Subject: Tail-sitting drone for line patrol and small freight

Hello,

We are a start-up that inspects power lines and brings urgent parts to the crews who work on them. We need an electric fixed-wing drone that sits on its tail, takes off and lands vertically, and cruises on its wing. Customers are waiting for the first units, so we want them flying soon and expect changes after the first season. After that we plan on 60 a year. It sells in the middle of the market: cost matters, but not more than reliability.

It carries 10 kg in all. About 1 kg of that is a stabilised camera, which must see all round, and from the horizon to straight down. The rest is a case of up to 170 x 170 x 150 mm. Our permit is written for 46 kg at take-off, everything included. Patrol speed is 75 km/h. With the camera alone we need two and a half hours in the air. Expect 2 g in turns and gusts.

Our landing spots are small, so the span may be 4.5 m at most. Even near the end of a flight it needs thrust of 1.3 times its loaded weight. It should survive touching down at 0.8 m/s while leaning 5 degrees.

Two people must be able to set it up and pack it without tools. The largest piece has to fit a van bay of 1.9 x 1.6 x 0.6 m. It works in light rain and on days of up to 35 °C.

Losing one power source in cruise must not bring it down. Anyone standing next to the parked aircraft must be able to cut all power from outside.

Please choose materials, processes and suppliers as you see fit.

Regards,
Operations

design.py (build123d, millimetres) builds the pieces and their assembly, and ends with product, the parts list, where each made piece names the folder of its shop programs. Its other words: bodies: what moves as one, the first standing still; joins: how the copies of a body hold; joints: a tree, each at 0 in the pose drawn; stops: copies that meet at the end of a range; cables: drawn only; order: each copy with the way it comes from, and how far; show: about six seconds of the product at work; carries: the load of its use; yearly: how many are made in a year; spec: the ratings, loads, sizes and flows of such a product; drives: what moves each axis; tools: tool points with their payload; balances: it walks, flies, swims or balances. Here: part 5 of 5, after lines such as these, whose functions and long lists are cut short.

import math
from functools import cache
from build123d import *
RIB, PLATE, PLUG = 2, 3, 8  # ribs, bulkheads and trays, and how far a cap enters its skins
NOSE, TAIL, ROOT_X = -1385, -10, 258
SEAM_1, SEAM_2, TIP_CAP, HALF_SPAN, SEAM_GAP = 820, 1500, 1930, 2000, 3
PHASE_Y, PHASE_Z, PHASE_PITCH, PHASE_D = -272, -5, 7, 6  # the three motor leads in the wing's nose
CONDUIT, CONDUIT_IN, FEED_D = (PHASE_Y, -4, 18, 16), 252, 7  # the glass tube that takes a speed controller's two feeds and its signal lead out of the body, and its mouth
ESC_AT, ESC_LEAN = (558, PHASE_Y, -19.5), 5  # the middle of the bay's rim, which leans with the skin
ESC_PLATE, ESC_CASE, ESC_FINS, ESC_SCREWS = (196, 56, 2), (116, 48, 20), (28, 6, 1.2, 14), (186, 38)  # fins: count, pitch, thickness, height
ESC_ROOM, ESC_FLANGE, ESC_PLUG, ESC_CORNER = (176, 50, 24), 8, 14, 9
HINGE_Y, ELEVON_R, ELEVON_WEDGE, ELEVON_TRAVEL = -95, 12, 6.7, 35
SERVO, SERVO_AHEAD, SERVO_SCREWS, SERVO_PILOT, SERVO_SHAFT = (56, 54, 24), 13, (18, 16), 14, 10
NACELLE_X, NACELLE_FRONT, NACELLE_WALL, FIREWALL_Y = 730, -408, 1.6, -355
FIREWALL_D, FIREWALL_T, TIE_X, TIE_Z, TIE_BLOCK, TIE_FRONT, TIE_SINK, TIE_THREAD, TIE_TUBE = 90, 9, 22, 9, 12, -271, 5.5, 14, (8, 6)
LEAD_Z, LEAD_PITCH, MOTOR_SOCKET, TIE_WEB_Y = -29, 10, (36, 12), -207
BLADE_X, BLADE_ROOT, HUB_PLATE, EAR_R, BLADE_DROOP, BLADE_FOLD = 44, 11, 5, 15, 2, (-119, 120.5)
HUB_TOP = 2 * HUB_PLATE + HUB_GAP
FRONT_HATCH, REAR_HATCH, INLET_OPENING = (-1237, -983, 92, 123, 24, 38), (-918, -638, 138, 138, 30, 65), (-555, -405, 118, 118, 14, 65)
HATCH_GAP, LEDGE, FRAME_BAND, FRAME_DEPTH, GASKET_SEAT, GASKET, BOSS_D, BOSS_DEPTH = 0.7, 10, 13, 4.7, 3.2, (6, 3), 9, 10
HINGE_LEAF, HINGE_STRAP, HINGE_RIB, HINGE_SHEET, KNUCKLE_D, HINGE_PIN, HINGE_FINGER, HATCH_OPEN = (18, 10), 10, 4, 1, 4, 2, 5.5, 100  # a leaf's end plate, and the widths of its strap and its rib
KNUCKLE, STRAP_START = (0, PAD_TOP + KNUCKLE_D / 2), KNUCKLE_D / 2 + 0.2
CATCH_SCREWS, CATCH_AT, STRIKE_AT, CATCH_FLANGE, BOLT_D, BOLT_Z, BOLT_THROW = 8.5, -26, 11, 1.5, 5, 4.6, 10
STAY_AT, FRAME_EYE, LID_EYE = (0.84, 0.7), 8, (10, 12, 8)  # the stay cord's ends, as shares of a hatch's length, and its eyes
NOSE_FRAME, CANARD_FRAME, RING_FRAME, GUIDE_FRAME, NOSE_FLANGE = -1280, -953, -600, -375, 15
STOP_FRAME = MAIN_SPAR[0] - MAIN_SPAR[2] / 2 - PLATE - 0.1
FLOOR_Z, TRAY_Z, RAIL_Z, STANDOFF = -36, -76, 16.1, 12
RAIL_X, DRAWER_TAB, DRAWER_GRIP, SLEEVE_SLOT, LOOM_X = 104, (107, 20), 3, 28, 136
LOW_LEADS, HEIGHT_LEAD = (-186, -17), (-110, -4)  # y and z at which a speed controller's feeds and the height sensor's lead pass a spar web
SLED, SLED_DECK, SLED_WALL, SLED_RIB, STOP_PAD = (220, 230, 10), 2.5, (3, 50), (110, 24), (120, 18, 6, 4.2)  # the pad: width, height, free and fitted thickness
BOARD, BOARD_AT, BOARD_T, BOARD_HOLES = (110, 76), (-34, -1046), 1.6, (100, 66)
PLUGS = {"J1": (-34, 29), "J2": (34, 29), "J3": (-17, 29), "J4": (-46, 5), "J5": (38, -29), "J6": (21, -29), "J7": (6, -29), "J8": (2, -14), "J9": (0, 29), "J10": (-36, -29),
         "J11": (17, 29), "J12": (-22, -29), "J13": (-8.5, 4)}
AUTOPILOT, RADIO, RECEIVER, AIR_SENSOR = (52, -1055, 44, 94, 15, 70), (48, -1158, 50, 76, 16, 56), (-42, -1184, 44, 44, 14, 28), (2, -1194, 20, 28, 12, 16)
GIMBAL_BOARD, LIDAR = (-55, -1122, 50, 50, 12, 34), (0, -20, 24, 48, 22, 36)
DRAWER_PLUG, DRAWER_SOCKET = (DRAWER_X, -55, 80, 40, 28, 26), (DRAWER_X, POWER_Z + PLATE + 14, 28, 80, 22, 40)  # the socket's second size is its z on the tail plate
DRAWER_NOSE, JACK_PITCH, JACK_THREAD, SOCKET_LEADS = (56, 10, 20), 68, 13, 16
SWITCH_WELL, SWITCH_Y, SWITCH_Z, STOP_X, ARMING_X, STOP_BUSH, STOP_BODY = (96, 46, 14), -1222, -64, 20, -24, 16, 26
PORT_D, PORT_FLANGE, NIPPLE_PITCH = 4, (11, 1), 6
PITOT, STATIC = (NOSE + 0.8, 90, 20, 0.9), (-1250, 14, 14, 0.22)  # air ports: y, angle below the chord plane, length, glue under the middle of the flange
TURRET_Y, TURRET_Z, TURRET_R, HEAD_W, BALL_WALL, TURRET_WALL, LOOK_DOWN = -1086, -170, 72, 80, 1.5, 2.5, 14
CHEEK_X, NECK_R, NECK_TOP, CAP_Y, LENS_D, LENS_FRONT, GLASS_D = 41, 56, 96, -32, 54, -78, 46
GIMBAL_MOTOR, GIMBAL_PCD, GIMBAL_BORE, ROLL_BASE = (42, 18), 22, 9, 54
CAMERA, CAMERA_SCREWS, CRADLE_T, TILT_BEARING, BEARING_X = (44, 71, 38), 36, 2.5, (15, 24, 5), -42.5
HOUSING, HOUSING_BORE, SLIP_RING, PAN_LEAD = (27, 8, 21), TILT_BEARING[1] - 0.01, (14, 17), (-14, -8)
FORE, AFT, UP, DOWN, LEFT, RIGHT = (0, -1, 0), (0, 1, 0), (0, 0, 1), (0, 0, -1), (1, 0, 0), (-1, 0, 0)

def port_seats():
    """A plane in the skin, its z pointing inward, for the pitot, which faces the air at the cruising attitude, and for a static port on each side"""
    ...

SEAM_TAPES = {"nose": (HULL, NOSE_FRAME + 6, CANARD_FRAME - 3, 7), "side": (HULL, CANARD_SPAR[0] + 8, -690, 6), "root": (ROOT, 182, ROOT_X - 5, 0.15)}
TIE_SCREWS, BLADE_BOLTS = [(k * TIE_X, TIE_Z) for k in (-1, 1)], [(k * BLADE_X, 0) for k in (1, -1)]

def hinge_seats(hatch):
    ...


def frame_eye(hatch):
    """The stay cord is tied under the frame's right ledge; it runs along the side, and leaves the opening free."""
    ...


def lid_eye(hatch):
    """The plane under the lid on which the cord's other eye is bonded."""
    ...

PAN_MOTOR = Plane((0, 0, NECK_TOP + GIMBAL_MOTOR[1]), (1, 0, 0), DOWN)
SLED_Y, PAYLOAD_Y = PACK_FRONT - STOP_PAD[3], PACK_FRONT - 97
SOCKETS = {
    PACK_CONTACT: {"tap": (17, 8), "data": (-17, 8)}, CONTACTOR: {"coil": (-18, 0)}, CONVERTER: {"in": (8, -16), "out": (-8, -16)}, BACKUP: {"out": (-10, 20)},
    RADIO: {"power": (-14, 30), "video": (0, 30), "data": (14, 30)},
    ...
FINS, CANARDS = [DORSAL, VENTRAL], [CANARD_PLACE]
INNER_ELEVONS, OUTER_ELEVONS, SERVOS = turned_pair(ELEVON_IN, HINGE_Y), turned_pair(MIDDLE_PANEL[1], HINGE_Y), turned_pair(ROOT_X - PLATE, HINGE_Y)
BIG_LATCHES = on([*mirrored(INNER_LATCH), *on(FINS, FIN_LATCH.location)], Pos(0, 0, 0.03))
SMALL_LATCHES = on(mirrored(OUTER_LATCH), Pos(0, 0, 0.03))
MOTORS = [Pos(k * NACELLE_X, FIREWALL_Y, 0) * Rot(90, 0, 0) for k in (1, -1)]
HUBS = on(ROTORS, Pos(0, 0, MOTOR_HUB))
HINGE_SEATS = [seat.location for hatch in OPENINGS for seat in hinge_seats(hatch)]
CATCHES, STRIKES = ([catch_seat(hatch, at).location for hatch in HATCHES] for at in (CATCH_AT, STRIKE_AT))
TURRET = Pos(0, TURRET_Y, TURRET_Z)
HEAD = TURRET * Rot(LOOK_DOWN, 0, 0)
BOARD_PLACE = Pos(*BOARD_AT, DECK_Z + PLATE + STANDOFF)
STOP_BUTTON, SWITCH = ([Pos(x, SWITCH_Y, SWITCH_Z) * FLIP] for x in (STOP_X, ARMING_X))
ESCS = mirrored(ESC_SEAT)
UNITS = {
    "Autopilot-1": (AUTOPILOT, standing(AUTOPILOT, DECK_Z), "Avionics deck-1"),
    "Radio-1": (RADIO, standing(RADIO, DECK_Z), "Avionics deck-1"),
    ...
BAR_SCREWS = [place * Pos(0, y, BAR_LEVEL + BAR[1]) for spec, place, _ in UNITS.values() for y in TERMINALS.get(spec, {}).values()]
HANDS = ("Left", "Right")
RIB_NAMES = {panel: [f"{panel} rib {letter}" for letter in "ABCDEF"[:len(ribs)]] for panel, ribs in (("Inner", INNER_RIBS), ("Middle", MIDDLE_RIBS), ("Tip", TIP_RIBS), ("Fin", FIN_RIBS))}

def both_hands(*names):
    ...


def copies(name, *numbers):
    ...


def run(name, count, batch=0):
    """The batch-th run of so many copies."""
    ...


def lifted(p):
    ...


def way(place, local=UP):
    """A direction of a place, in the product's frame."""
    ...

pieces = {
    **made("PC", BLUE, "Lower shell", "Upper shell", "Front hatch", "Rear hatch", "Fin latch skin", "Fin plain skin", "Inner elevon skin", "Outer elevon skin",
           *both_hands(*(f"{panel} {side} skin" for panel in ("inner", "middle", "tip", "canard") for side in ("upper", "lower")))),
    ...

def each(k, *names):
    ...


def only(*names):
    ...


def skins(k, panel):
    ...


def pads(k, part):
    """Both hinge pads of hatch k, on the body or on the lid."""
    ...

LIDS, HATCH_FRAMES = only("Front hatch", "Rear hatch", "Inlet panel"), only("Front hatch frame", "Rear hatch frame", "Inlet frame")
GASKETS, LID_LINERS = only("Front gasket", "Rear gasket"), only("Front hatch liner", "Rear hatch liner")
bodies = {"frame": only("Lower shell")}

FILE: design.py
for k, hand in enumerate(("left", "right")):
    bodies[f"{hand} propeller"] = [*each(k, "Motor rotor", "Hub plate", "Hub spacer", "Spinner"), *each(k + 2, "Hub plate"), *run("Hub screw", 4, k),
                                   *(copy for name in ("Spinner screw", "Wave washer", "Thrust washer", "Blade washer", "Blade bolt", "Nut washer", "Blade nut") for copy in run(name, 2, k))]
    bodies.update({f"{hand} blade {n}": copies(f"{HANDS[k]} blade", n) for n in (1, 2)})
    bodies[f"{hand} elevon"] = [*each(k, "Servo output", "Servo horn", "Drive block", "Cross pin", "Inner elevon skin", "Inner torque tube", "Coupling rib", "Coupling pin",
                                      "Outer elevon skin", "Outer torque tube", "Inner edge strip", "Outer edge strip"),
                                *each(k + 2, "Coupling rib", "Cross pin"), *run("Elevon rib", 4, k), *run("Elevon rib", 4, k + 2)]
for k, end in enumerate(("front", "rear", "inlet")):
    bodies[f"{end} hatch"] = [LIDS[k], *pads(k, "lid"), *run("Hinge lid leaf", 2, k), *run("Lid leaf screw", 4, k)]
for k, end in enumerate(("front", "rear")):
    bodies[f"{end} hatch"] += [LID_LINERS[k], *each(k, "Stay eye", "Catch block", "Catch housing"), *run("Catch screw", 2, k)]
    bodies[f"{end} bolt"] = each(k, "Catch bolt")
bodies["yoke"] = [*only("Yoke bridge", "Motor cheek", "Bearing cheek", "Gimbal rotor", "Slip ring rotor", "Bearing housing", "Tilt bearing outer"), "Gimbal stator-2",
                  *run("Rotor screw", 3), *run("Stator screw", 3, 1), *run("Cheek screw", 4)]
bodies["head"] = [*only("Head cup", "Trunnion", "Trunnion grommet", "Head cap", "Window", "Tilt bearing inner"), "Gimbal rotor-2", "Gimbal stator-3",
                  *run("Rotor screw", 3, 1), *run("Stator screw", 3, 2), *run("Cap screw", 2)]
bodies["camera"] = [*only("Camera cradle", "Camera"), "Gimbal rotor-3", *run("Rotor screw", 3, 2), *run("Camera screw", 4)]


# ---------------------------------------------------------------- Joins
def joined(how, firsts, seconds):
    return [[a, b, how] for a in firsts for b in seconds]


def glued(firsts, seconds):
    return joined("glue", firsts, seconds)


def bonded_halves(halves, inside):
    return [*glued(halves[:1], halves[1:]), *glued(inside, halves)]


def wing_joins(k):
    inner, middle, tip, canard = (skins(k, panel) for panel in ("inner", "middle", "tip", "canard"))
    inner_ribs, middle_ribs, tip_ribs = (each(k, *RIB_NAMES[panel]) for panel in ("Inner", "Middle", "Tip"))
    nacelle, tail, wing_cap, canard_root, canard_cap = only(*(f"{HANDS[k]} {name}" for name in ("nacelle", "panel tail", "wing cap", "canard root", "canard cap")))
    bay = only(f"{HANDS[k]} controller bay")
    cores = only(*(f"{HANDS[k]} {panel} core" for panel in ("inner", "middle", "tip", "canard")))
    lugs, hinge_sockets, webs = run("Hinge lug", 4, k), run("Hinge socket", 4, k), each(k, "Inner web", "Inner web", "Middle web", "Middle web")
    return [
        *bonded_halves(inner, [*inner_ribs, webs[0], nacelle]), *glued(inner_ribs, [*SPARS, webs[0]]), *glued(run("Tie block", 2, k), SPARS[:1]), *glued(each(k, "Firewall"), [nacelle]),
        *glued(bay, [inner[1], *inner_ribs[2:4], *each(k, "Conduit")]), *glued(each(k, "Conduit"), inner_ribs[:3]), *glued(each(k, "Tie web"), [*inner, *inner_ribs[3:5]]),
        *bonded_halves(middle, [*middle_ribs, webs[2]]), *glued(middle_ribs, [*each(k, "Middle spar"), webs[2]]), *glued([*middle_ribs[:3], *each(k, "Main joiner")], each(k, "Main sleeve")),
        *glued(each(k, "Rear joiner"), each(k, "Middle spar")), *glued([tail], [webs[2]]),
        *bonded_halves(tip, [*tip_ribs, wing_cap]), *glued([*tip_ribs, wing_cap], each(k, "Tip spar")), *glued([*tip_ribs[:2], *each(k + 2, "Rear joiner")], each(k, "Tip sleeve")),
        *bonded_halves(canard, [canard_root, canard_cap, *each(k, "Canard rib")]), *glued([canard_root, canard_cap, *each(k, "Canard rib")], only("Canard spar")), *glued([canard_root], SHELLS),
        *glued(each(k, "Nut plate"), inner[:1]), *glued(copies("Nut plate", k + 5, k + 7), middle[:1]), *glued(copies("Nut plate", k + 9), tip[:1]),
        *([piece, rib, "glue"] for piece, rib in zip(hinge_sockets, (inner_ribs[1], inner_ribs[4], middle_ribs[1], middle_ribs[4]))),
        *([piece, web, "glue"] for piece, web in zip(hinge_sockets, webs)), *([bush, lug, "press"] for bush, lug in zip(run("Hinge bush", 4, k), lugs)),
        *([insert, piece, "press"] for insert, piece in zip(run("Lock insert", 4, k), hinge_sockets)),  # knurled, and melted in
        *glued([*run("Elevon rib", 4, k), *each(k, "Coupling rib", "Drive block")], each(k, "Inner elevon skin", "Inner torque tube")),
        *glued([*run("Elevon rib", 4, k + 2), *each(k + 2, "Coupling rib")], each(k, "Outer elevon skin", "Outer torque tube")),
        *glued(each(k, "Coupling pin"), each(k, "Coupling rib")), *joined("press", each(k, "Cross pin"), each(k, "Drive block")),
        *joined("press", each(k + 2, "Cross pin"), each(k, "Servo horn", "Servo output")),
        *glued(each(k, "Inner edge strip"), each(k, "Inner elevon skin")), *glued(each(k, "Outer edge strip"), each(k, "Outer elevon skin")),
        *([shoe, web, "glue"] for shoe, web in zip(run("Hinge shoe", 4, k), webs)), *glued(inner_ribs[:1], each(k, "Root rib")),
        *glued(cores[:1], [*inner, *SPARS]), *glued(cores[1:2], [*middle, *each(k, "Middle spar")]), *glued(cores[2:3], [*tip, *each(k, "Tip spar")]), *glued(cores[3:], [*canard, "Canard spar-1"]),
    ]


def fin_joins(k):
    halves, ribs = each(k, "Fin latch skin", "Fin plain skin"), each(k, *RIB_NAMES["Fin"])
    return [*bonded_halves(halves, [*ribs, *each(k, "Fin cap", "Fin core")]), *glued([*ribs, *each(k, "Fin core")], each(k, "Fin spar")), *glued(ribs[:2], each(k, "Fin pin")),
            *glued(each(k + 2, "Nut plate"), halves[:1])]


SHELLS, SPARS, SLEEVES = only("Upper shell", "Lower shell"), only("Main spar", "Rear spar"), only("Fin spar sleeve", "Fin pin sleeve")
FRAMES = only("Nose bulkhead", "Canard bulkhead", "Ring bulkhead", "Guide bulkhead", "Stop bulkhead", "Tail plate")
TAPES, SERVO_BAYS = only(*both_hands(*(f"{name} tape" for name in SEAM_TAPES))), only(*both_hands("servo bay"))
BLISTERS, BELLY_LINERS = only(*both_hands("servo blister")), only("Front belly liner", "Middle belly liner", "Rear belly liner")
AIR_PORTS = ["Pitot tube-1", *run("Static port", 2)]
# Structural joins are toughened epoxy, on cut edges that are cleaned of the laser's char; tubes that mate across a seam are bonded in one jig, plugged together
joins = [
    *bonded_halves(SHELLS, [*FRAMES, *run("Root rib", 2), *TAPES, *SERVO_BAYS]), *glued(only("Payload floor"), [*FRAMES[:2], SHELLS[1]]),
    *glued(run("Keel", 2), [*FRAMES[1:5], "Battery tray-1"]), *glued(only("Battery tray"), FRAMES[1:5]), *glued(run("Spar web", 2), [*FRAMES[4:], *SPARS]), *glued(run("Root rib", 2), SPARS),
    *(join for k in (0, 1) for join in (*glued(each(k, "Drawer rail"), each(k, "Spar web")), *glued(SERVO_BAYS[k:k + 1], each(k, "Root rib")))),
    *glued(only("Fin deck"), [*FRAMES[4:], *SLEEVES]), *glued(SLEEVES[:1], SHELLS[:1]), *glued(["Switch well-1", "Turret well-1", *BELLY_LINERS, *AIR_PORTS], SHELLS[1:]), *glued(only("Pack trim"), FRAMES[3:4]),
    *glued([*HATCH_FRAMES, *BLISTERS, "Hood-1"], SHELLS[:1]), ["Hood liner-1", "Hood-1", "glue"], ["Well seal-1", "Turret well-1", "glue"], *glued(only("Dorsal stub"), ["Hood-1", *SLEEVES]),
    *glued(only("Ventral stub"), [SHELLS[1], *SLEEVES]), *glued(run("Bonding nut", 2), FRAMES[5:]), *glued([*run("Bonding nut", 2, 1), *run("Pack rail", 2)], only("Battery tray")),
    *([foam, frame, "glue"] for foam, frame in zip([*GASKETS, "Inlet filter-1"], HATCH_FRAMES)), ["Stop pad-1", "Payload sled-1", "glue"], ["Window-1", "Head cap-1", "glue"],
    *(join for k in range(3) for join in (*glued(pads(k, "body"), [SHELLS[0], HATCH_FRAMES[k]]), *glued(pads(k, "lid"), LIDS[k:k + 1]))),
    *(join for k in range(2) for join in (*glued([LID_LINERS[k], *each(k, "Stay eye", "Catch block")], LIDS[k:k + 1]), *glued(pads(k, "lid"), LID_LINERS[k:k + 1]))),
    ["Bearing housing-1", "Bearing cheek-1", "glue"], ["Tilt bearing outer-1", "Bearing housing-1", "press"], ["Tilt bearing inner-1", "Trunnion-1", "press"],
    ["Trunnion-1", "Head cup-1", "glue"], ["Trunnion grommet-1", "Trunnion-1", "press"], ["Slip ring case-1", "Gimbal stator-1", "glue"], ["Slip ring rotor-1", "Gimbal rotor-1", "glue"],
    *joined("tie", run("Payload strap", 2), only("Payload sled")),  # shut by their cam buckles
    *wing_joins(0), *wing_joins(1), *fin_joins(0), *fin_joins(1),
]


# ---------------------------------------------------------------- Axes
def hinge(name, base, moves, at, axis, travel=None, **more):
    return {"name": name, "type": "hinge", "on": base, "moves": moves, "at": lifted(at), "axis": list(axis), **({"range": list(travel)} if travel else {}), **more}


def drive(joint, by, rated, peak, speed):
    return {"joint": joint, "by": by, "rated": rated, "peak": peak, "speed": speed}


# A hover asks 7.4 N m of each motor with the camera alone, and 9.3 at 46 kg: 4.1 kW, and 18 kPa of shear in its air gap.
# At TOP_RPM, for a minute at most, each propeller gives THRUST for 14.4 N m and 113 A. Packs that are nearly empty (77 V under load) still reach 5,100 rpm: 1.5 times the loaded weight
TOP_RPM, THRUST = 5200, 350
joints = [
    hinge("pan", "frame", "yoke", TURRET.position, UP, (-290, 290)),
    hinge("tilt", "yoke", "head", TURRET.position, LEFT, (-45 - LOOK_DOWN, 125 - LOOK_DOWN)),
    hinge("roll", "head", "camera", TURRET.position, way(HEAD, FORE), (-40, 40)),
]
drives = [drive(name, each(k, "Gimbal stator", "Gimbal rotor"), 0.12, 0.25, 120) for k, name in enumerate(("pan", "tilt", "roll"))]
stops = []
for k, hand in enumerate(("left", "right")):
    joints += [hinge(f"{hand} propeller", "frame", f"{hand} propeller", MOTORS[k].position, (FORE, AFT)[k]),
               hinge(f"{hand} elevon", "frame", f"{hand} elevon", INNER_ELEVONS[k].position, LEFT, (-ELEVON_TRAVEL, ELEVON_TRAVEL))]
    drives += [drive(f"{hand} propeller", each(k, "Motor stator", "Motor rotor"), 10, 16, 6 * TOP_RPM), drive(f"{hand} elevon", each(k, "Servo case", "Servo output"), 5, 8, 400)]
    # The blades fold for transport until they meet the spinner, and fly out by themselves; a wave washer keeps each where it is put
    for n, (x, y) in enumerate(BLADE_BOLTS):
        name, blade = f"{hand} blade {n + 1}", f"{HANDS[k]} blade-{n + 1}"
        joints.append(hinge(name, f"{hand} propeller", name, (HUBS[k] * Pos(x, y, HUB_TOP / 2)).position, (FORE, AFT)[k], BLADE_FOLD, holds_by=[f"Wave washer-{2 * k + n + 1}", blade]))
        stops += [{"joint": name, "at": at, "between": [blade, f"Spinner-{k + 1}"]} for at in BLADE_FOLD]
for k, end in enumerate(("front", "rear", "inlet")):
    first_hinge, unbolted = each(2 * k, "Hinge lid leaf", "Hinge body leaf"), {"after": {f"{end} bolt": -BOLT_THROW}} if k < 2 else {}
    joints.append(hinge(f"{end} hatch", "frame", f"{end} hatch", (HINGE_SEATS[2 * k] * Pos(0, *KNUCKLE)).position, LEFT, (0, HATCH_OPEN), holds_by=first_hinge, **unbolted))
    # A large lid's stay cord comes taut as the hinge's finger lands, and it is the cord that takes a hand's or the wind's push
    stops.append({"joint": f"{end} hatch", "at": HATCH_OPEN, "between": [first_hinge[0], pads(k, "body")[0]]})
for k, end in enumerate(("front", "rear")):
    joints.append({"name": f"{end} bolt", "type": "slide", "on": f"{end} hatch", "moves": f"{end} bolt", "at": lifted((CATCHES[k] * Pos(0, 0, BOLT_Z)).position), "axis": way(CATCHES[k], AFT),
                   "range": [-BOLT_THROW, 0], "holds_by": each(k, "Catch bolt", "Catch housing")})
    stops += [{"joint": f"{end} bolt", "at": at, "between": each(k, "Catch bolt", "Catch housing")} for at in (-BOLT_THROW, 0)]


# ---------------------------------------------------------------- Order of assembly
def fit(names, side=None, travel=60, **more):
    return {"put": [names] if isinstance(names, str) else list(names), **({"from": list(side), "travel": travel} if side else {}), **more}


def in_turn(names, side, travel):
    return [fit(name, side, travel) for name in names]


def group(name, group_steps, side, travel):
    """Built aside, then fitted as one."""
    return [{"group": name, "steps": group_steps}, fit(f"@{name}", side, travel)]


def with_units(plate):
    """A plate and the units that are screwed to it."""
    on_it = [(k, name, place) for k, (name, (_, place, host)) in enumerate(UNITS.items()) if host == plate]
    return [fit(plate), *(step for k, name, place in on_it for step in (fit(name, way(place), 80), fit(run("Unit screw", 2, k), way(place, DOWN), 20)))]


def lined_skin(name, nut_plates, inward):
    return [fit(name), fit(nut_plates, inward, 40)]


def frame_steps():
    floor = [fit("Payload floor-1"), fit(run("Standoff", 4), UP), fit(run("Standoff screw", 4), DOWN),
             fit(run("Damper", 4), DOWN), fit(run("Damper screw", 4, 1), UP), fit("Camera plate-1", DOWN), fit(run("Damper screw", 4), DOWN)]
    tail = [*with_units("Tail plate-1"), fit(run("Bonding nut", 2), FORE)]
    webs = [step for k, back in enumerate((RIGHT, LEFT)) for step in group(f"web {k + 1}", [fit(each(k, "Spar web")), fit(each(k, "Drawer rail"), back, 20)], AFT, 60)]
    roots = [step for k, out in enumerate((LEFT, RIGHT)) for step in group(f"root rib {k + 1}", [fit(each(k, "Root rib")), fit(SERVO_BAYS[k], (RIGHT, LEFT)[k])], out, 700)]
    guide = [fit("Guide bulkhead-1"), fit("Pack trim-1", in_place="opened")]
    return [
        fit("Stop bulkhead-1"), fit(run("Keel", 2), FORE), *group("battery tray", [fit("Battery tray-1"), fit(run("Pack rail", 2), UP)], FORE, 60),
        *group("guide", guide, FORE, 620), fit("Ring bulkhead-1", FORE, 620), fit(run("Bonding nut", 2, 1), DOWN),
        fit("Canard bulkhead-1", FORE), *group("floor", floor, FORE, 60), fit("Nose bulkhead-1", FORE),
        *webs, fit("Fin deck-1", AFT), *group("tail", tail, AFT, 60), fit(SPARS, LEFT, 1000), *roots,
    ]


def lower_shell_steps():
    well = [fit("Switch well-1"), fit("Arming switch-1", UP), fit("Switch nut-1", DOWN), fit("Stop button-1", DOWN), fit("Button nut-1", UP)]
    return [fit("Lower shell-1"), fit(BELLY_LINERS, UP, 140), *group("switch well", well, UP, 120), fit("Turret well-1", UP, 120), fit("Well seal-1", UP, 120)]

def equipment_steps():
    """All of this goes in through the hatches of the finished airframe, and comes out the same way. Packs and load are changed with the aircraft lying level."""
    deck = [*with_units("Avionics deck-1"), fit(run("Standoff", 4, 1), UP), fit(run("Standoff screw", 4, 1), DOWN), fit("Power board-1", UP), fit(run("Board screw", 4), UP)]
    bars = [fit([*run("Fuse link", 2), *only("Feed bar", "Plus bar", "Minus bar")], UP), *(fit(run(name, len(BAR_SCREWS)), UP) for name in ("Terminal washer", "Terminal screw"))]
    slide = [[0, REAR_HATCH[1] - LEDGE - 7 - TAIL, 0], [0, 0, 280]]
    return [
        *group("deck", deck, UP, 240), fit(run("Deck screw", 4), UP, 240),
        {"group": "drawer", "steps": [*with_units("Power tray-1"), *bars]}, fit("@drawer", path=slide), fit(run("Drawer screw", 4), AFT),
        *(fit(name, path=[[0, REAR_HATCH[1] - LEDGE - 24 - STOP_FRAME, 0], [0, 0, 280]]) for name in run("Battery pack", 2)),
        {"group": "sled", "steps": [fit("Payload sled-1"), fit("Stop pad-1", AFT), fit(run("Payload strap", 2), in_place="threaded")]},
        fit("@sled", path=[[0, REAR_HATCH[1] - LEDGE - 17 - SLED_Y, 0], [0, 0, 280]]), fit(run("Thumb screw", 2), UP, 280),
    ]


def socket_steps(k, outer):
    return [step for n in (4 * k + 2 * outer, 4 * k + 2 * outer + 1) for step in group(f"socket {n + 1}", [fit(each(n, "Hinge socket")), fit(each(n, "Lock insert"), DOWN, 20)], UP, 60)]


def elevon_steps(k, outer):
    """Ribs and hinge lugs go into the folded skin, and the torque tube is threaded through them all."""
    out, back = ((LEFT, RIGHT), (RIGHT, LEFT))[k]
    ribs, hinges = run("Elevon rib", 4, k + 2 * outer), [4 * k + 2 * outer + n for n in (0, 1)]
    lugs = [step for n in hinges for step in group(f"lug {n + 1}", [fit(each(n, "Hinge lug")), fit(each(n, "Hinge bush"), out, 20)], FORE, 40)]
    if outer:
        return [fit(each(k, "Outer elevon skin")), fit(each(k, "Outer edge strip"), out, 600), *in_turn(ribs[1:], out, 600), *in_turn([ribs[0], *each(k + 2, "Coupling rib")], back, 100), *lugs,
                fit(each(k, "Outer torque tube"), out, 600)]
    shaft = [fit(each(k, "Drive block")), fit(each(k, "Inner torque tube"), out), fit(each(k, "Cross pin"), UP, 30)]
    return [fit(each(k, "Inner elevon skin")), *in_turn([*each(k, "Inner edge strip"), *ribs, *each(k, "Coupling rib")], out, 560), *lugs, *group(f"drive shaft {k + 1}", shaft, back, 560),
            fit(each(k, "Coupling pin"), out, 20)]


def filled(k, panel):
    return fit(f"{HANDS[k]} {panel} core-1", in_place="poured")


def covered(k, panel, nut_plates):
    upper, lower = skins(k, panel)
    return [fit(lower, DOWN), *group(f"{HANDS[k].lower()} {panel} top", lined_skin(upper, nut_plates, DOWN), UP, 80), filled(k, panel)]


def servo_steps(k):
    out, back = ((LEFT, RIGHT), (RIGHT, LEFT))[k]
    servo = [fit(each(k, "Servo plate")), fit(each(k, "Servo case", "Servo output"), back), fit(run("Servo screw", 4, k), out),
             fit(each(k, "Servo horn"), out, 40), fit(each(k + 2, "Cross pin"), UP, 30)]
    return [{"group": f"servo {k + 1}", "steps": servo}, fit(f"@servo {k + 1}", path=[[75 * v for v in out], [0, 140, 0]]), fit(run("Plate screw", 2, k), out, 30)]


def latched(place, parts, *screws):
    return [fit(parts, way(place)), *(fit(names, way(place), 30) for names in screws)]


def wing_steps(k):
    hand, out, back = HANDS[k], *((LEFT, RIGHT), (RIGHT, LEFT))[k]
    inner, middle, tip = (each(k, *RIB_NAMES[panel]) for panel in ("Inner", "Middle", "Tip"))
    middle_panel = [fit(each(k, "Middle spar")), *in_turn(middle, out, 700), *in_turn(each(k, "Main sleeve", "Main joiner", "Rear joiner"), back, 200), *socket_steps(k, 1),
                    fit(each(k, "Middle web"), AFT), *covered(k, "middle", copies("Nut plate", k + 5, k + 7)), fit(run("Hinge shoe", 2, 2 * k + 1), AFT), fit(f"{hand} panel tail-1", AFT),
                    *group(f"outer elevon {k + 1}", elevon_steps(k, 1), AFT, 60), fit(run("Lock screw", 2, 2 * k + 1), DOWN, 30)]
    tip_panel = [fit(each(k, "Tip spar")), *in_turn(tip, out, 450), *in_turn([*each(k, "Tip sleeve"), *each(k + 2, "Rear joiner")], back, 250),
                 *covered(k, "tip", copies("Nut plate", k + 9)), fit(f"{hand} wing cap-1", out)]
    return [
        *in_turn([*inner[:3], *each(k, "Conduit"), f"{hand} controller bay-1", inner[3], *run("Tie block", 2, k), *inner[4:]], out, 580), fit(each(k, "Tie web"), UP), *socket_steps(k, 0),
        fit(each(k, "Inner web"), AFT), *covered(k, "inner", each(k, "Nut plate")), fit(run("Hinge shoe", 2, 2 * k), AFT),
        fit(each(k, "Speed controller"), way(ESCS[k], DOWN)), fit(each(k, "Controller guard"), way(ESCS[k], DOWN)), fit(run("Controller screw", 4, k), way(ESCS[k], DOWN), 30),
        fit(f"{hand} canard root-1", out, 460), fit(each(k, "Canard rib"), out, 200), fit(skins(k, "canard")[1], DOWN), fit(skins(k, "canard")[0], UP), filled(k, "canard"),
        fit(f"{hand} canard cap-1", out),
        fit(f"{hand} nacelle-1", FORE, 150), fit(run("Tie tube", 2, k), FORE, 160), fit(each(k, "Firewall"), FORE, 80), fit(run("Tie screw", 2, k), FORE, 180),
        *servo_steps(k), *group(f"inner elevon {k + 1}", elevon_steps(k, 0), AFT, 150), fit(run("Lock screw", 2, 2 * k), DOWN, 30),
        *group(f"middle panel {k + 1}", middle_panel, out, 220), *latched(BIG_LATCHES[k], each(k, "Large latch", "Large keeper"), run("Latch screw", 2, k), run("Keeper screw", 2, k)),
        *group(f"tip panel {k + 1}", tip_panel, out, 150), *latched(SMALL_LATCHES[k], each(k, "Small latch", "Small keeper"), run("Latch screw", 2, k + 4), run("Keeper screw", 2, k + 2)),
    ]


def fin_steps(k):
    place = FINS[k]
    fin = [fit(each(k, "Fin spar")), *in_turn(each(k, *RIB_NAMES["Fin"]), way(place, LEFT), 450), fit(each(k, "Fin pin"), way(place, RIGHT), 260), fit(each(k, "Fin plain skin"), way(place, DOWN)),
           *group(f"fin side {k + 1}", lined_skin(f"Fin latch skin-{k + 1}", each(k + 2, "Nut plate"), way(place, DOWN)), way(place), 60),
           fit(each(k, "Fin core"), in_place="poured"), fit(each(k, "Fin cap"), way(place, LEFT))]
    return [*group(f"fin {k + 1}", fin, way(place, LEFT), 180),
            *latched(BIG_LATCHES[k + 2], each(k + 2, "Large latch", "Large keeper"), run("Latch screw", 2, k + 2), run("Stub screw", 2, k))]


def propeller_steps(k):
    """The propeller is bolted up and balanced aside."""
    propeller = [fit(each(k, "Hub plate")), fit(each(k, "Hub spacer"), FORE, 40), *(fit(names, FORE) for names in (run("Wave washer", 2, k), run(f"{HANDS[k]} blade", 2), run("Thrust washer", 2, k))),
                 fit(each(k + 2, "Hub plate"), FORE), *(fit(run(name, 2, k), side) for name, side in (("Blade washer", FORE), ("Blade bolt", FORE), ("Nut washer", AFT), ("Blade nut", AFT)))]
    return [fit([*each(k, "Motor stator", "Motor rotor"), *run("Motor bearing", 2, k)], FORE, 80), fit(run("Motor screw", 4, k), FORE, 90), *group(f"propeller {k + 1}", propeller, FORE, 40),
            fit(run("Hub screw", 4, k), FORE), fit(each(k, "Spinner"), FORE), *(fit(name, way(HUBS[k], side), 30) for name, side in zip(run("Spinner screw", 2, k), (AFT, FORE)))]


def lid_steps(k):
    up = way(HINGE_SEATS[2 * k])
    lid_group, strike = [fit(LIDS[k]), fit(pads(k, "lid"), up, 20)], []
    if k < 2:
        lid_group += [fit(LID_LINERS[k], [-v for v in up], 80), fit(each(k, "Stay eye"), DOWN), fit(each(k, "Catch block"), DOWN, 80), fit(each(k, "Catch housing", "Catch bolt"), UP),
                      fit(run("Catch screw", 2, k), way(CATCHES[k]))]
        strike = [fit(each(k, "Catch strike"), path=[[12 * v for v in way(STRIKES[k], AFT)], [0, 0, 80]]), fit(run("Strike screw", 2, k), way(STRIKES[k]))]
    return [fit(pads(k, "body"), up, 20), *group(f"lid {k + 1}", lid_group, UP, 100), *(fit(each(n, "Hinge body leaf", "Hinge lid leaf"), up, 20) for n in (2 * k, 2 * k + 1)),
            fit(run("Body leaf screw", 4, k), up), fit(run("Lid leaf screw", 4, k), up), *strike]


def turret_steps():
    ahead, behind = way(HEAD, FORE), way(HEAD, AFT)
    motor = lambda k: each(k, "Gimbal stator", "Gimbal rotor")
    roll = [fit(motor(2)), fit("Camera cradle-1", ahead), fit(run("Rotor screw", 3, 2), ahead), fit("Camera-1", ahead), fit(run("Camera screw", 4), behind)]
    head = [fit("Head cup-1"), fit(motor(1), LEFT), fit(run("Rotor screw", 3, 1), path=[[-15, 0, 0], [100 * v for v in ahead]]), *group("roll axis", roll, ahead, 110),
            fit(run("Stator screw", 3, 2), behind), *group("head cap", [fit("Head cap-1"), fit("Window-1", ahead)], ahead, 60), fit(run("Cap screw", 2), ahead)]
    # Both rings are pressed on the bench, each against an anvil of its own, before housing and trunnion are bonded in
    bearing = [fit("Bearing housing-1"), fit(only("Tilt bearing outer", "Tilt bearing inner"), LEFT), *in_turn(only("Trunnion", "Trunnion grommet"), LEFT, 20)]
    bearing_cheek = [fit("Bearing cheek-1"), *group("tilt bearing", bearing, LEFT, 30)]
    neck = [fit("Yoke bridge-1"), fit(motor(0), UP), fit(run("Rotor screw", 3), DOWN), fit(only("Slip ring case", "Slip ring rotor"), UP)]
    turret = [*head, fit("Motor cheek-1", LEFT), fit(run("Stator screw", 3, 1), LEFT), *group("neck", neck, UP, 80), fit(run("Cheek screw", 2), LEFT),
              *group("bearing cheek", bearing_cheek, RIGHT, 40), fit(run("Cheek screw", 2, 1), RIGHT)]
    return [*group("turret", turret, DOWN, 120), fit(run("Stator screw", 3), UP, 240)]


order = [
    *lower_shell_steps(), *group("frame", frame_steps(), UP, 260), fit(TAPES, in_place="wound"), fit(run("Foot", 2), AFT),
    *(fit(port, path=[[10 * v for v in way(seat.location)], [0, 0, 200]]) for port, seat in zip(AIR_PORTS, port_seats())),
    *group("upper shell", [fit("Upper shell-1"), fit(HATCH_FRAMES, DOWN, 180), fit(GASKETS, UP)], UP, 180),
    fit("Inlet filter-1", UP), *lid_steps(2), fit(BLISTERS, UP), *group("hood", [fit("Hood-1"), fit("Hood liner-1", DOWN, 220)], UP, 220),
    fit("Dorsal stub-1", UP, 120), fit("Ventral stub-1", DOWN, 120), fit(SLEEVES, UP, 360), fit("Canard spar-1", LEFT, 800),
    *wing_steps(0), *wing_steps(1), *fin_steps(0), *fin_steps(1), *turret_steps(), *equipment_steps(),
    *lid_steps(0), *lid_steps(1), *propeller_steps(0), *propeller_steps(1),
]


# ---------------------------------------------------------------- Wiring
def cable(d, colour, *route):
    """Straight runs between corners, bent at three diameters' radius; a body's name says what carries the corners after it."""
    body, corners = "frame", []
    for item in route:
        if isinstance(item, str):
            body = item
        else:
            corners.append((body, Vector(item)))
    runs = [b - a for (_, a), (_, b) in zip(corners, corners[1:])]
    points = [(*corners[0], runs[0])]
    for (body, at), before, after in zip(corners[1:], runs, runs[1:]):
        setback = 3.1 * d * math.tan(math.radians(before.get_angle(after)) / 2)
        points += [(body, at - before.normalized() * setback, before), (body, at + after.normalized() * setback, after)] if setback > 0.01 else [(body, at, after)]
    points.append((*corners[-1], runs[-1]))
    return {"d": d, "finish": f"{colour} rubber", "through": [[body, lifted(at), [round(v, 4) for v in along.normalized()]] for body, at, along in points]}


def at_unit(name, x, y, z):
    return (UNITS[name][1] * Pos(x, y, z)).position


def plug(name, which, height=6):
    """Where a lead leaves a unit's plug, or the power board's."""
    if name == "Power board-1":
        return (BOARD_PLACE * Pos(*PLUGS[which], BOARD_T)).position
    spec = UNITS[name][0]
    return at_unit(name, *SOCKETS[spec][which], spec[4] + height)


def over(point, z):
    p = Vector(point)
    return Vector(p.X, p.Y, z)


def arch(d, colour, start, end, z):
    return cable(d, colour, start, over(start, z), over(end, z), end)


def loom(d, colour, start, side, z, *route):
    """From the avionics deck along one side of the packs to the rear bay."""
    return cable(d, colour, start, over(start, z), (side * LOOM_X, CANARD_FRAME - 22, z), (side * LOOM_X, STOP_FRAME + 10, z), *route)


def to_socket(side, z, level):
    """Down along the loom's line, then inward to the side of a drawer socket."""
    x, _, _, width, depth, _ = DRAWER_SOCKET
    y = TAIL - PLATE - depth / 2
    return (side * LOOM_X, -130, z), (side * LOOM_X, -60, level), (side * LOOM_X, y, level), (side * (x + width / 2), y, level)


def drawer_loom(d, colour, start, side, row):
    z, level = 55.5 + 5.5 * row, DRAWER_SOCKET[1] + 5.5 * (row - 1)
    return loom(d, colour, start, side, z, *to_socket(side, z, level))


def on_plug(k, x):
    """Where a lead on the power tray leaves the top of a drawer plug."""
    return at_unit(f"Drawer plug-{k + 1}", x, -7, DRAWER_PLUG[4])


def to_servo(side):
    """With a loop, so that the servo can be drawn out and unplugged."""
    depth, length, _ = SERVO
    y = HINGE_Y - SERVO_AHEAD + length / 2
    route = ((152, -200, 30), (152, -140, 20), (146, -100, 0), (146, -32, 0), (172, -32, 0), (172, y, 0), (ROOT_X - PLATE - depth - 6, y, 0))
    return [(side * x, y, z) for x, y, z in route]


def in_turret(*points, place=TURRET):
    return [(place * Pos(*point)).position for point in points]


YOKE_LEAD_Z = NECK_TOP - 10


def from_slip_ring(x):
    return ["yoke", *in_turret((x, 0, PAN_MOTOR.origin.Z - 6), (x, 0, YOKE_LEAD_Z))]


def into_bay(y, z):
    """Through the conduit to the speed controller's plug."""
    return (CONDUIT_IN - 12, y, z), (ESC_AT[0] - ESC_CASE[0] / 2 - ESC_PLUG, y, z)


def feed(side, k):
    """From under a drawer socket, below both spars and through the wing's nose to a speed controller."""
    (middle, level, high, _, depth, _), (web, low), apart = DRAWER_SOCKET, LOW_LEADS, k * (FEED_D + 0.2) / 2
    x, y, across, lane = middle + k * SOCKET_LEADS / 2, TAIL - PLATE - depth / 2, web + k * PHASE_PITCH, PHASE_Y + apart
    route = ((x, y, level - high / 2), (x, y, low), (x, across, low), (154 + 2 * k, across, low), (200 + 2 * k, lane, low), *into_bay(lane, PHASE_Z - 0.5))
    return cable(FEED_D, "red" if k > 0 else "black", *((side * x, y, z) for x, y, z in route))


def throttle(start, side):
    """From the autopilot along the loom's line, then out through the wing root."""
    z = 38
    route = ((LOOM_X, CANARD_FRAME - 22, z), (LOOM_X, GUIDE_FRAME + 20, z), (205, PHASE_Y, 2), *into_bay(PHASE_Y, PHASE_Z + 4.5))
    return cable(3, "white", start, over(start, z), *((side * x, y, z) for x, y, z in route))


def phase_lead(side, k):
    """From a speed controller through its bay's spout and the motor's bay to the motor's socket."""
    lane, out = PHASE_Y + k * PHASE_PITCH, NACELLE_X + k * LEAD_PITCH
    route = ((ESC_AT[0] + ESC_CASE[0] / 2 + ESC_PLUG, lane, PHASE_Z), (out, lane, PHASE_Z), (out, -316, PHASE_Z - 1), (out, -337, LEAD_Z), (out, FIREWALL_Y + FIREWALL_T, LEAD_Z))
    return cable(PHASE_D, PHASE_COLOURS[k + 1], *((side * x, y, z) for x, y, z in route))


def air_hose(seat, sizes, side):
    nipple = at_unit("Air speed sensor-1", side * NIPPLE_PITCH, -AIR_SENSOR[3] / 2 - 5, 7)
    return cable(PORT_D, "clear", *(seat.origin + seat.z_dir * (sizes[2] + reach) for reach in (0, 12)), nipple - (0, 27, 0), nipple)


def stay(hatch, body):
    """A cord that lies in a loop under the shut lid, and is just taut when the lid is open."""
    fixed, moving = frame_eye(hatch) + (FRAME_EYE / 2, 0, 0), lid_eye(hatch).from_local_coords((0, 0, LID_EYE[2]))
    pin = (hinge_seats(hatch)[0].location * Pos(0, *KNUCKLE)).position
    taut = ((moving - pin).rotate(Axis.X, HATCH_OPEN) + pin - fixed).length
    turn = Vector(fixed.X + 14, (fixed.Y + moving.Y + 24 - taut) / 2, fixed.Z - 12)
    return cable(2, "black", fixed, fixed + (14, 0, -6), turn, turn + (14, 0, 0), body, moving + (0, -12, -6), moving)


BOARD_COPY, PILOT, DRIVER = only("Power board", "Autopilot", "Gimbal driver")
PHASE_COLOURS, TRAY_LEADS = ("yellow", "blue", "black"), 76
# Rails:
#   89 V (101 V full), 226 A at most: two packs in parallel, each through its own contact, link and 150 A fuse > feed bar > contactor > plus bar > drawer plugs and sockets >
#                both speed controllers (113 A each) > three phases to each motor; the return is the minus bar. All is rated 150 V. Each pack reports current, cells and
#                heat to the autopilot, and in flight its BMS warns and doesn't cut. One pack alone flies on the wing and lands: 80 A empty, 115 A loaded.
#   24 V, 8 A, twice: each pack's 10 A tap, ahead of its fuse > its own converter > drawer plug > power board (J1 right, J11 left), where diodes join them; either carries
#                the whole load. Each branch has its fuse: the servos (J2, J3: 4 A each), and the gimbal driver with the camera (J4: 2 A), which hangs on the right converter
#                alone, ahead of its diode. A further diode and capacitor carry the regulators (1 A fuses) and the contactor's coil (J9: 0.5 A) while a fuse blows.
#   18.5 V (21 V full), 8 A: the backup battery (J13) joins that bus through a diode of its own. It is idle under 24 V; with both packs gone it works elevons, autopilot
#                and radio for half an hour of gliding. It is charged through the front hatch.
#   5 V, 1 A, three times: autopilot, which feeds the sensors (J5 and J6, 0.86 A from either), and radio (J10, 0.8 A).
# Signals: autopilot > J7 > servos and motor cut; autopilot > speed controllers, packs, height sensor, radio, gimbal driver, satellite receiver > air speed sensor.
#   The gimbal driver feeds the pan motor and, through the slip ring, the other two and the camera. Video: camera > slip ring > radio.
# Stop: the button under the nose (J12) has a pole and a core for each pack with its converter and for the backup battery, so that one broken wire takes only one of them. It
#   switches all three off, and with them contactor, motors, servos, gimbal and radio; it is the master switch too. A pack's core runs beside its 24 V (J1, J11) to the converter,
#   and on with the data lead to the switch inside the pack, which stays shut only while the button closes the pack's own 5 V signal.
#   The contactor shuts only while the arming switch beside it (J8, lit when on) is on and the autopilot drives J7's run line high. The packs are charged outside.
cables = [
    *(feed(side, k) for side in (1, -1) for k in (-1, 1)), *(phase_lead(side, k) for side in (1, -1) for k in (-1, 0, 1)),
    *(arch(4, "red", plug(f"Battery contact-{k + 1}", "tap"), plug(f"Converter-{k + 1}", "in"), TRAY_LEADS) for k in (0, 1)),
    *(arch(4, "red", plug(f"Converter-{k + 1}", "out"), on_plug(k, -18), TRAY_LEADS - 4) for k in (0, 1)),
    *(arch(3, "white", plug(f"Battery contact-{k + 1}", "data"), on_plug(k, -28), TRAY_LEADS - 2) for k in (0, 1)),
    arch(3, "grey", plug("Contactor-1", "coil"), on_plug(1, 28), TRAY_LEADS),
    throttle(plug(PILOT, "left"), 1), throttle(plug(PILOT, "right"), -1),
    drawer_loom(3, "white", plug(PILOT, "left pack"), 1, 0), drawer_loom(4, "red", plug(BOARD_COPY, "J11"), 1, 1),
    drawer_loom(3, "white", plug(PILOT, "right pack"), -1, 0), drawer_loom(4, "red", plug(BOARD_COPY, "J1"), -1, 1), drawer_loom(3, "grey", plug(BOARD_COPY, "J9"), -1, 2),
    arch(4, "red", plug(BOARD_COPY, "J13"), plug("Backup battery-1", "out"), 45),
    loom(4, "grey", plug(BOARD_COPY, "J2"), 1, 44, *to_servo(1)),
    loom(4, "grey", plug(BOARD_COPY, "J3"), -1, 44, *to_servo(-1)),
    loom(3, "white", plug(PILOT, "height"), -1, 50, (-LOOM_X, -150, 50), (-160, -125, 30), (-160, *HEIGHT_LEAD), (-45, *HEIGHT_LEAD), (-12, -76, LIDAR[1]), plug("Height sensor-1", "signal")),
    *(arch(3, "black", plug(BOARD_COPY, name), plug(PILOT, name), z) for name, z in (("J5", 20), ("J6", 26), ("J7", 32))),
    arch(4, "grey", plug(BOARD_COPY, "J4"), plug(DRIVER, "power"), 24),
    arch(3, "black", plug(BOARD_COPY, "J10"), plug("Radio-1", "power"), 38),
    arch(3, "orange", plug(BOARD_COPY, "J8"), (SWITCH[0] * Pos(0, 0, -18)).position, 56),
    arch(3, "red", plug(BOARD_COPY, "J12"), (STOP_BUTTON[0] * Pos(0, 0, -STOP_BODY)).position, 50),
    arch(3, "blue", in_turret((4, -1, PAN_MOTOR.origin.Z + SLIP_RING[1]))[0], plug("Radio-1", "video"), 14),
    *(air_hose(*port) for port in zip(port_seats(), (PITOT, STATIC, STATIC), (0, 1, -1))),
    arch(3, "white", plug(PILOT, "radio"), plug("Radio-1", "data"), 20),
    arch(3, "white", plug(PILOT, "receiver"), plug("Satellite receiver-1", "autopilot"), 32),
    arch(3, "white", plug(PILOT, "gimbal"), plug(DRIVER, "signal"), 26),
    arch(3, "white", plug("Satellite receiver-1", "air"), plug("Air speed sensor-1", "signal"), 16),
    arch(3, "black", plug(DRIVER, "pan"), in_turret((*PAN_LEAD, PAN_MOTOR.origin.Z))[0], 12),
    arch(4, "black", plug(DRIVER, "turret"), in_turret((-2, -3, PAN_MOTOR.origin.Z + SLIP_RING[1]))[0], 18),
    cable(3, "black", *from_slip_ring(2), *in_turret((50, 0, YOKE_LEAD_Z), (50, 0, 46), (55, 0, 32), (55, 0, GIMBAL_MOTOR[0] / 2 - 1))),
    cable(3, "black", *from_slip_ring(-2), *in_turret((-50, 0, YOKE_LEAD_Z), (-50, 0, 46), (-56, 0, 28), (-56, 0, 0)), "head", *in_turret((-33, 0, 0), (-33, 38, 0), (-20, ROLL_BASE - 2.5, 0), place=HEAD)),
    cable(3, "black", "head", *in_turret((-18, ROLL_BASE - 2.5, 9), (-30, 36, 26), (-12, 24, 44), place=HEAD), "camera", *in_turret((0, 10, 40), (0, 10, CAMERA[0] / 2), place=HEAD)),
    stay(FRONT_HATCH, "front hatch"), stay(REAR_HATCH, "rear hatch"),
]


def flying(turns, left, right, pan, tilt, roll):
    return {"move": {"left propeller": 360 * turns, "right propeller": 360 * turns, "left elevon": left, "right elevon": right, "pan": pan, "tilt": tilt, "roll": roll}, "seconds": 1.2, "steady": True}


PAYLOAD_KG, LOAD_FACTOR = 10, 2  # the wing stalls at 2 g at top speed
product = {
    "name": "ZAi-V4000 tail-sitting fixed-wing drone",
    "yearly": 60,
    "pieces": pieces, "bodies": bodies, "joins": joins, "joints": joints, "stops": stops, "drives": drives, "cables": cables, "order": order,
    "balances": True,
    "tools": [{"on": "Payload sled-1", "at": lifted((0, PAYLOAD_Y, TRAY_Z + PLATE + SLED[2])), "payload_kg": PAYLOAD_KG}],
    "carries": [{"on": ["Payload sled-1"], "newtons": 10 * LOAD_FACTOR * PAYLOAD_KG}],
    "show": [flying(2, 28, 28, -50, 20, 0), flying(5, -28, -28, 0, 60, 0), flying(8, 30, -30, 70, 25, 25), flying(11, -30, 30, -30, -10, -25), flying(14, 0, 0, 0, 0, 0)],
    # Rated: 46 kg at take-off with 10 kg of payload, of which the camera turret is one: 37.06 kg as drawn, which is 60 g too much, and 9 on the sled, which is proved for 10.
    # The canard stalls first, at a lift coefficient of 1.6: near 72 km/h as drawn, so that the rated 75 is flown on the wing. At 46 kg it stalls near 85 and cruises at 95;
    # below its stall the aircraft rears up, and the propellers carry it.
    "spec": {"size": [2 * HALF_SPAN, None, None], "grams": 37060, "volts": 89, "loads": [{"on": name, "newtons": THRUST, "way": list(FORE)} for name in run("Firewall", 2)]},
}
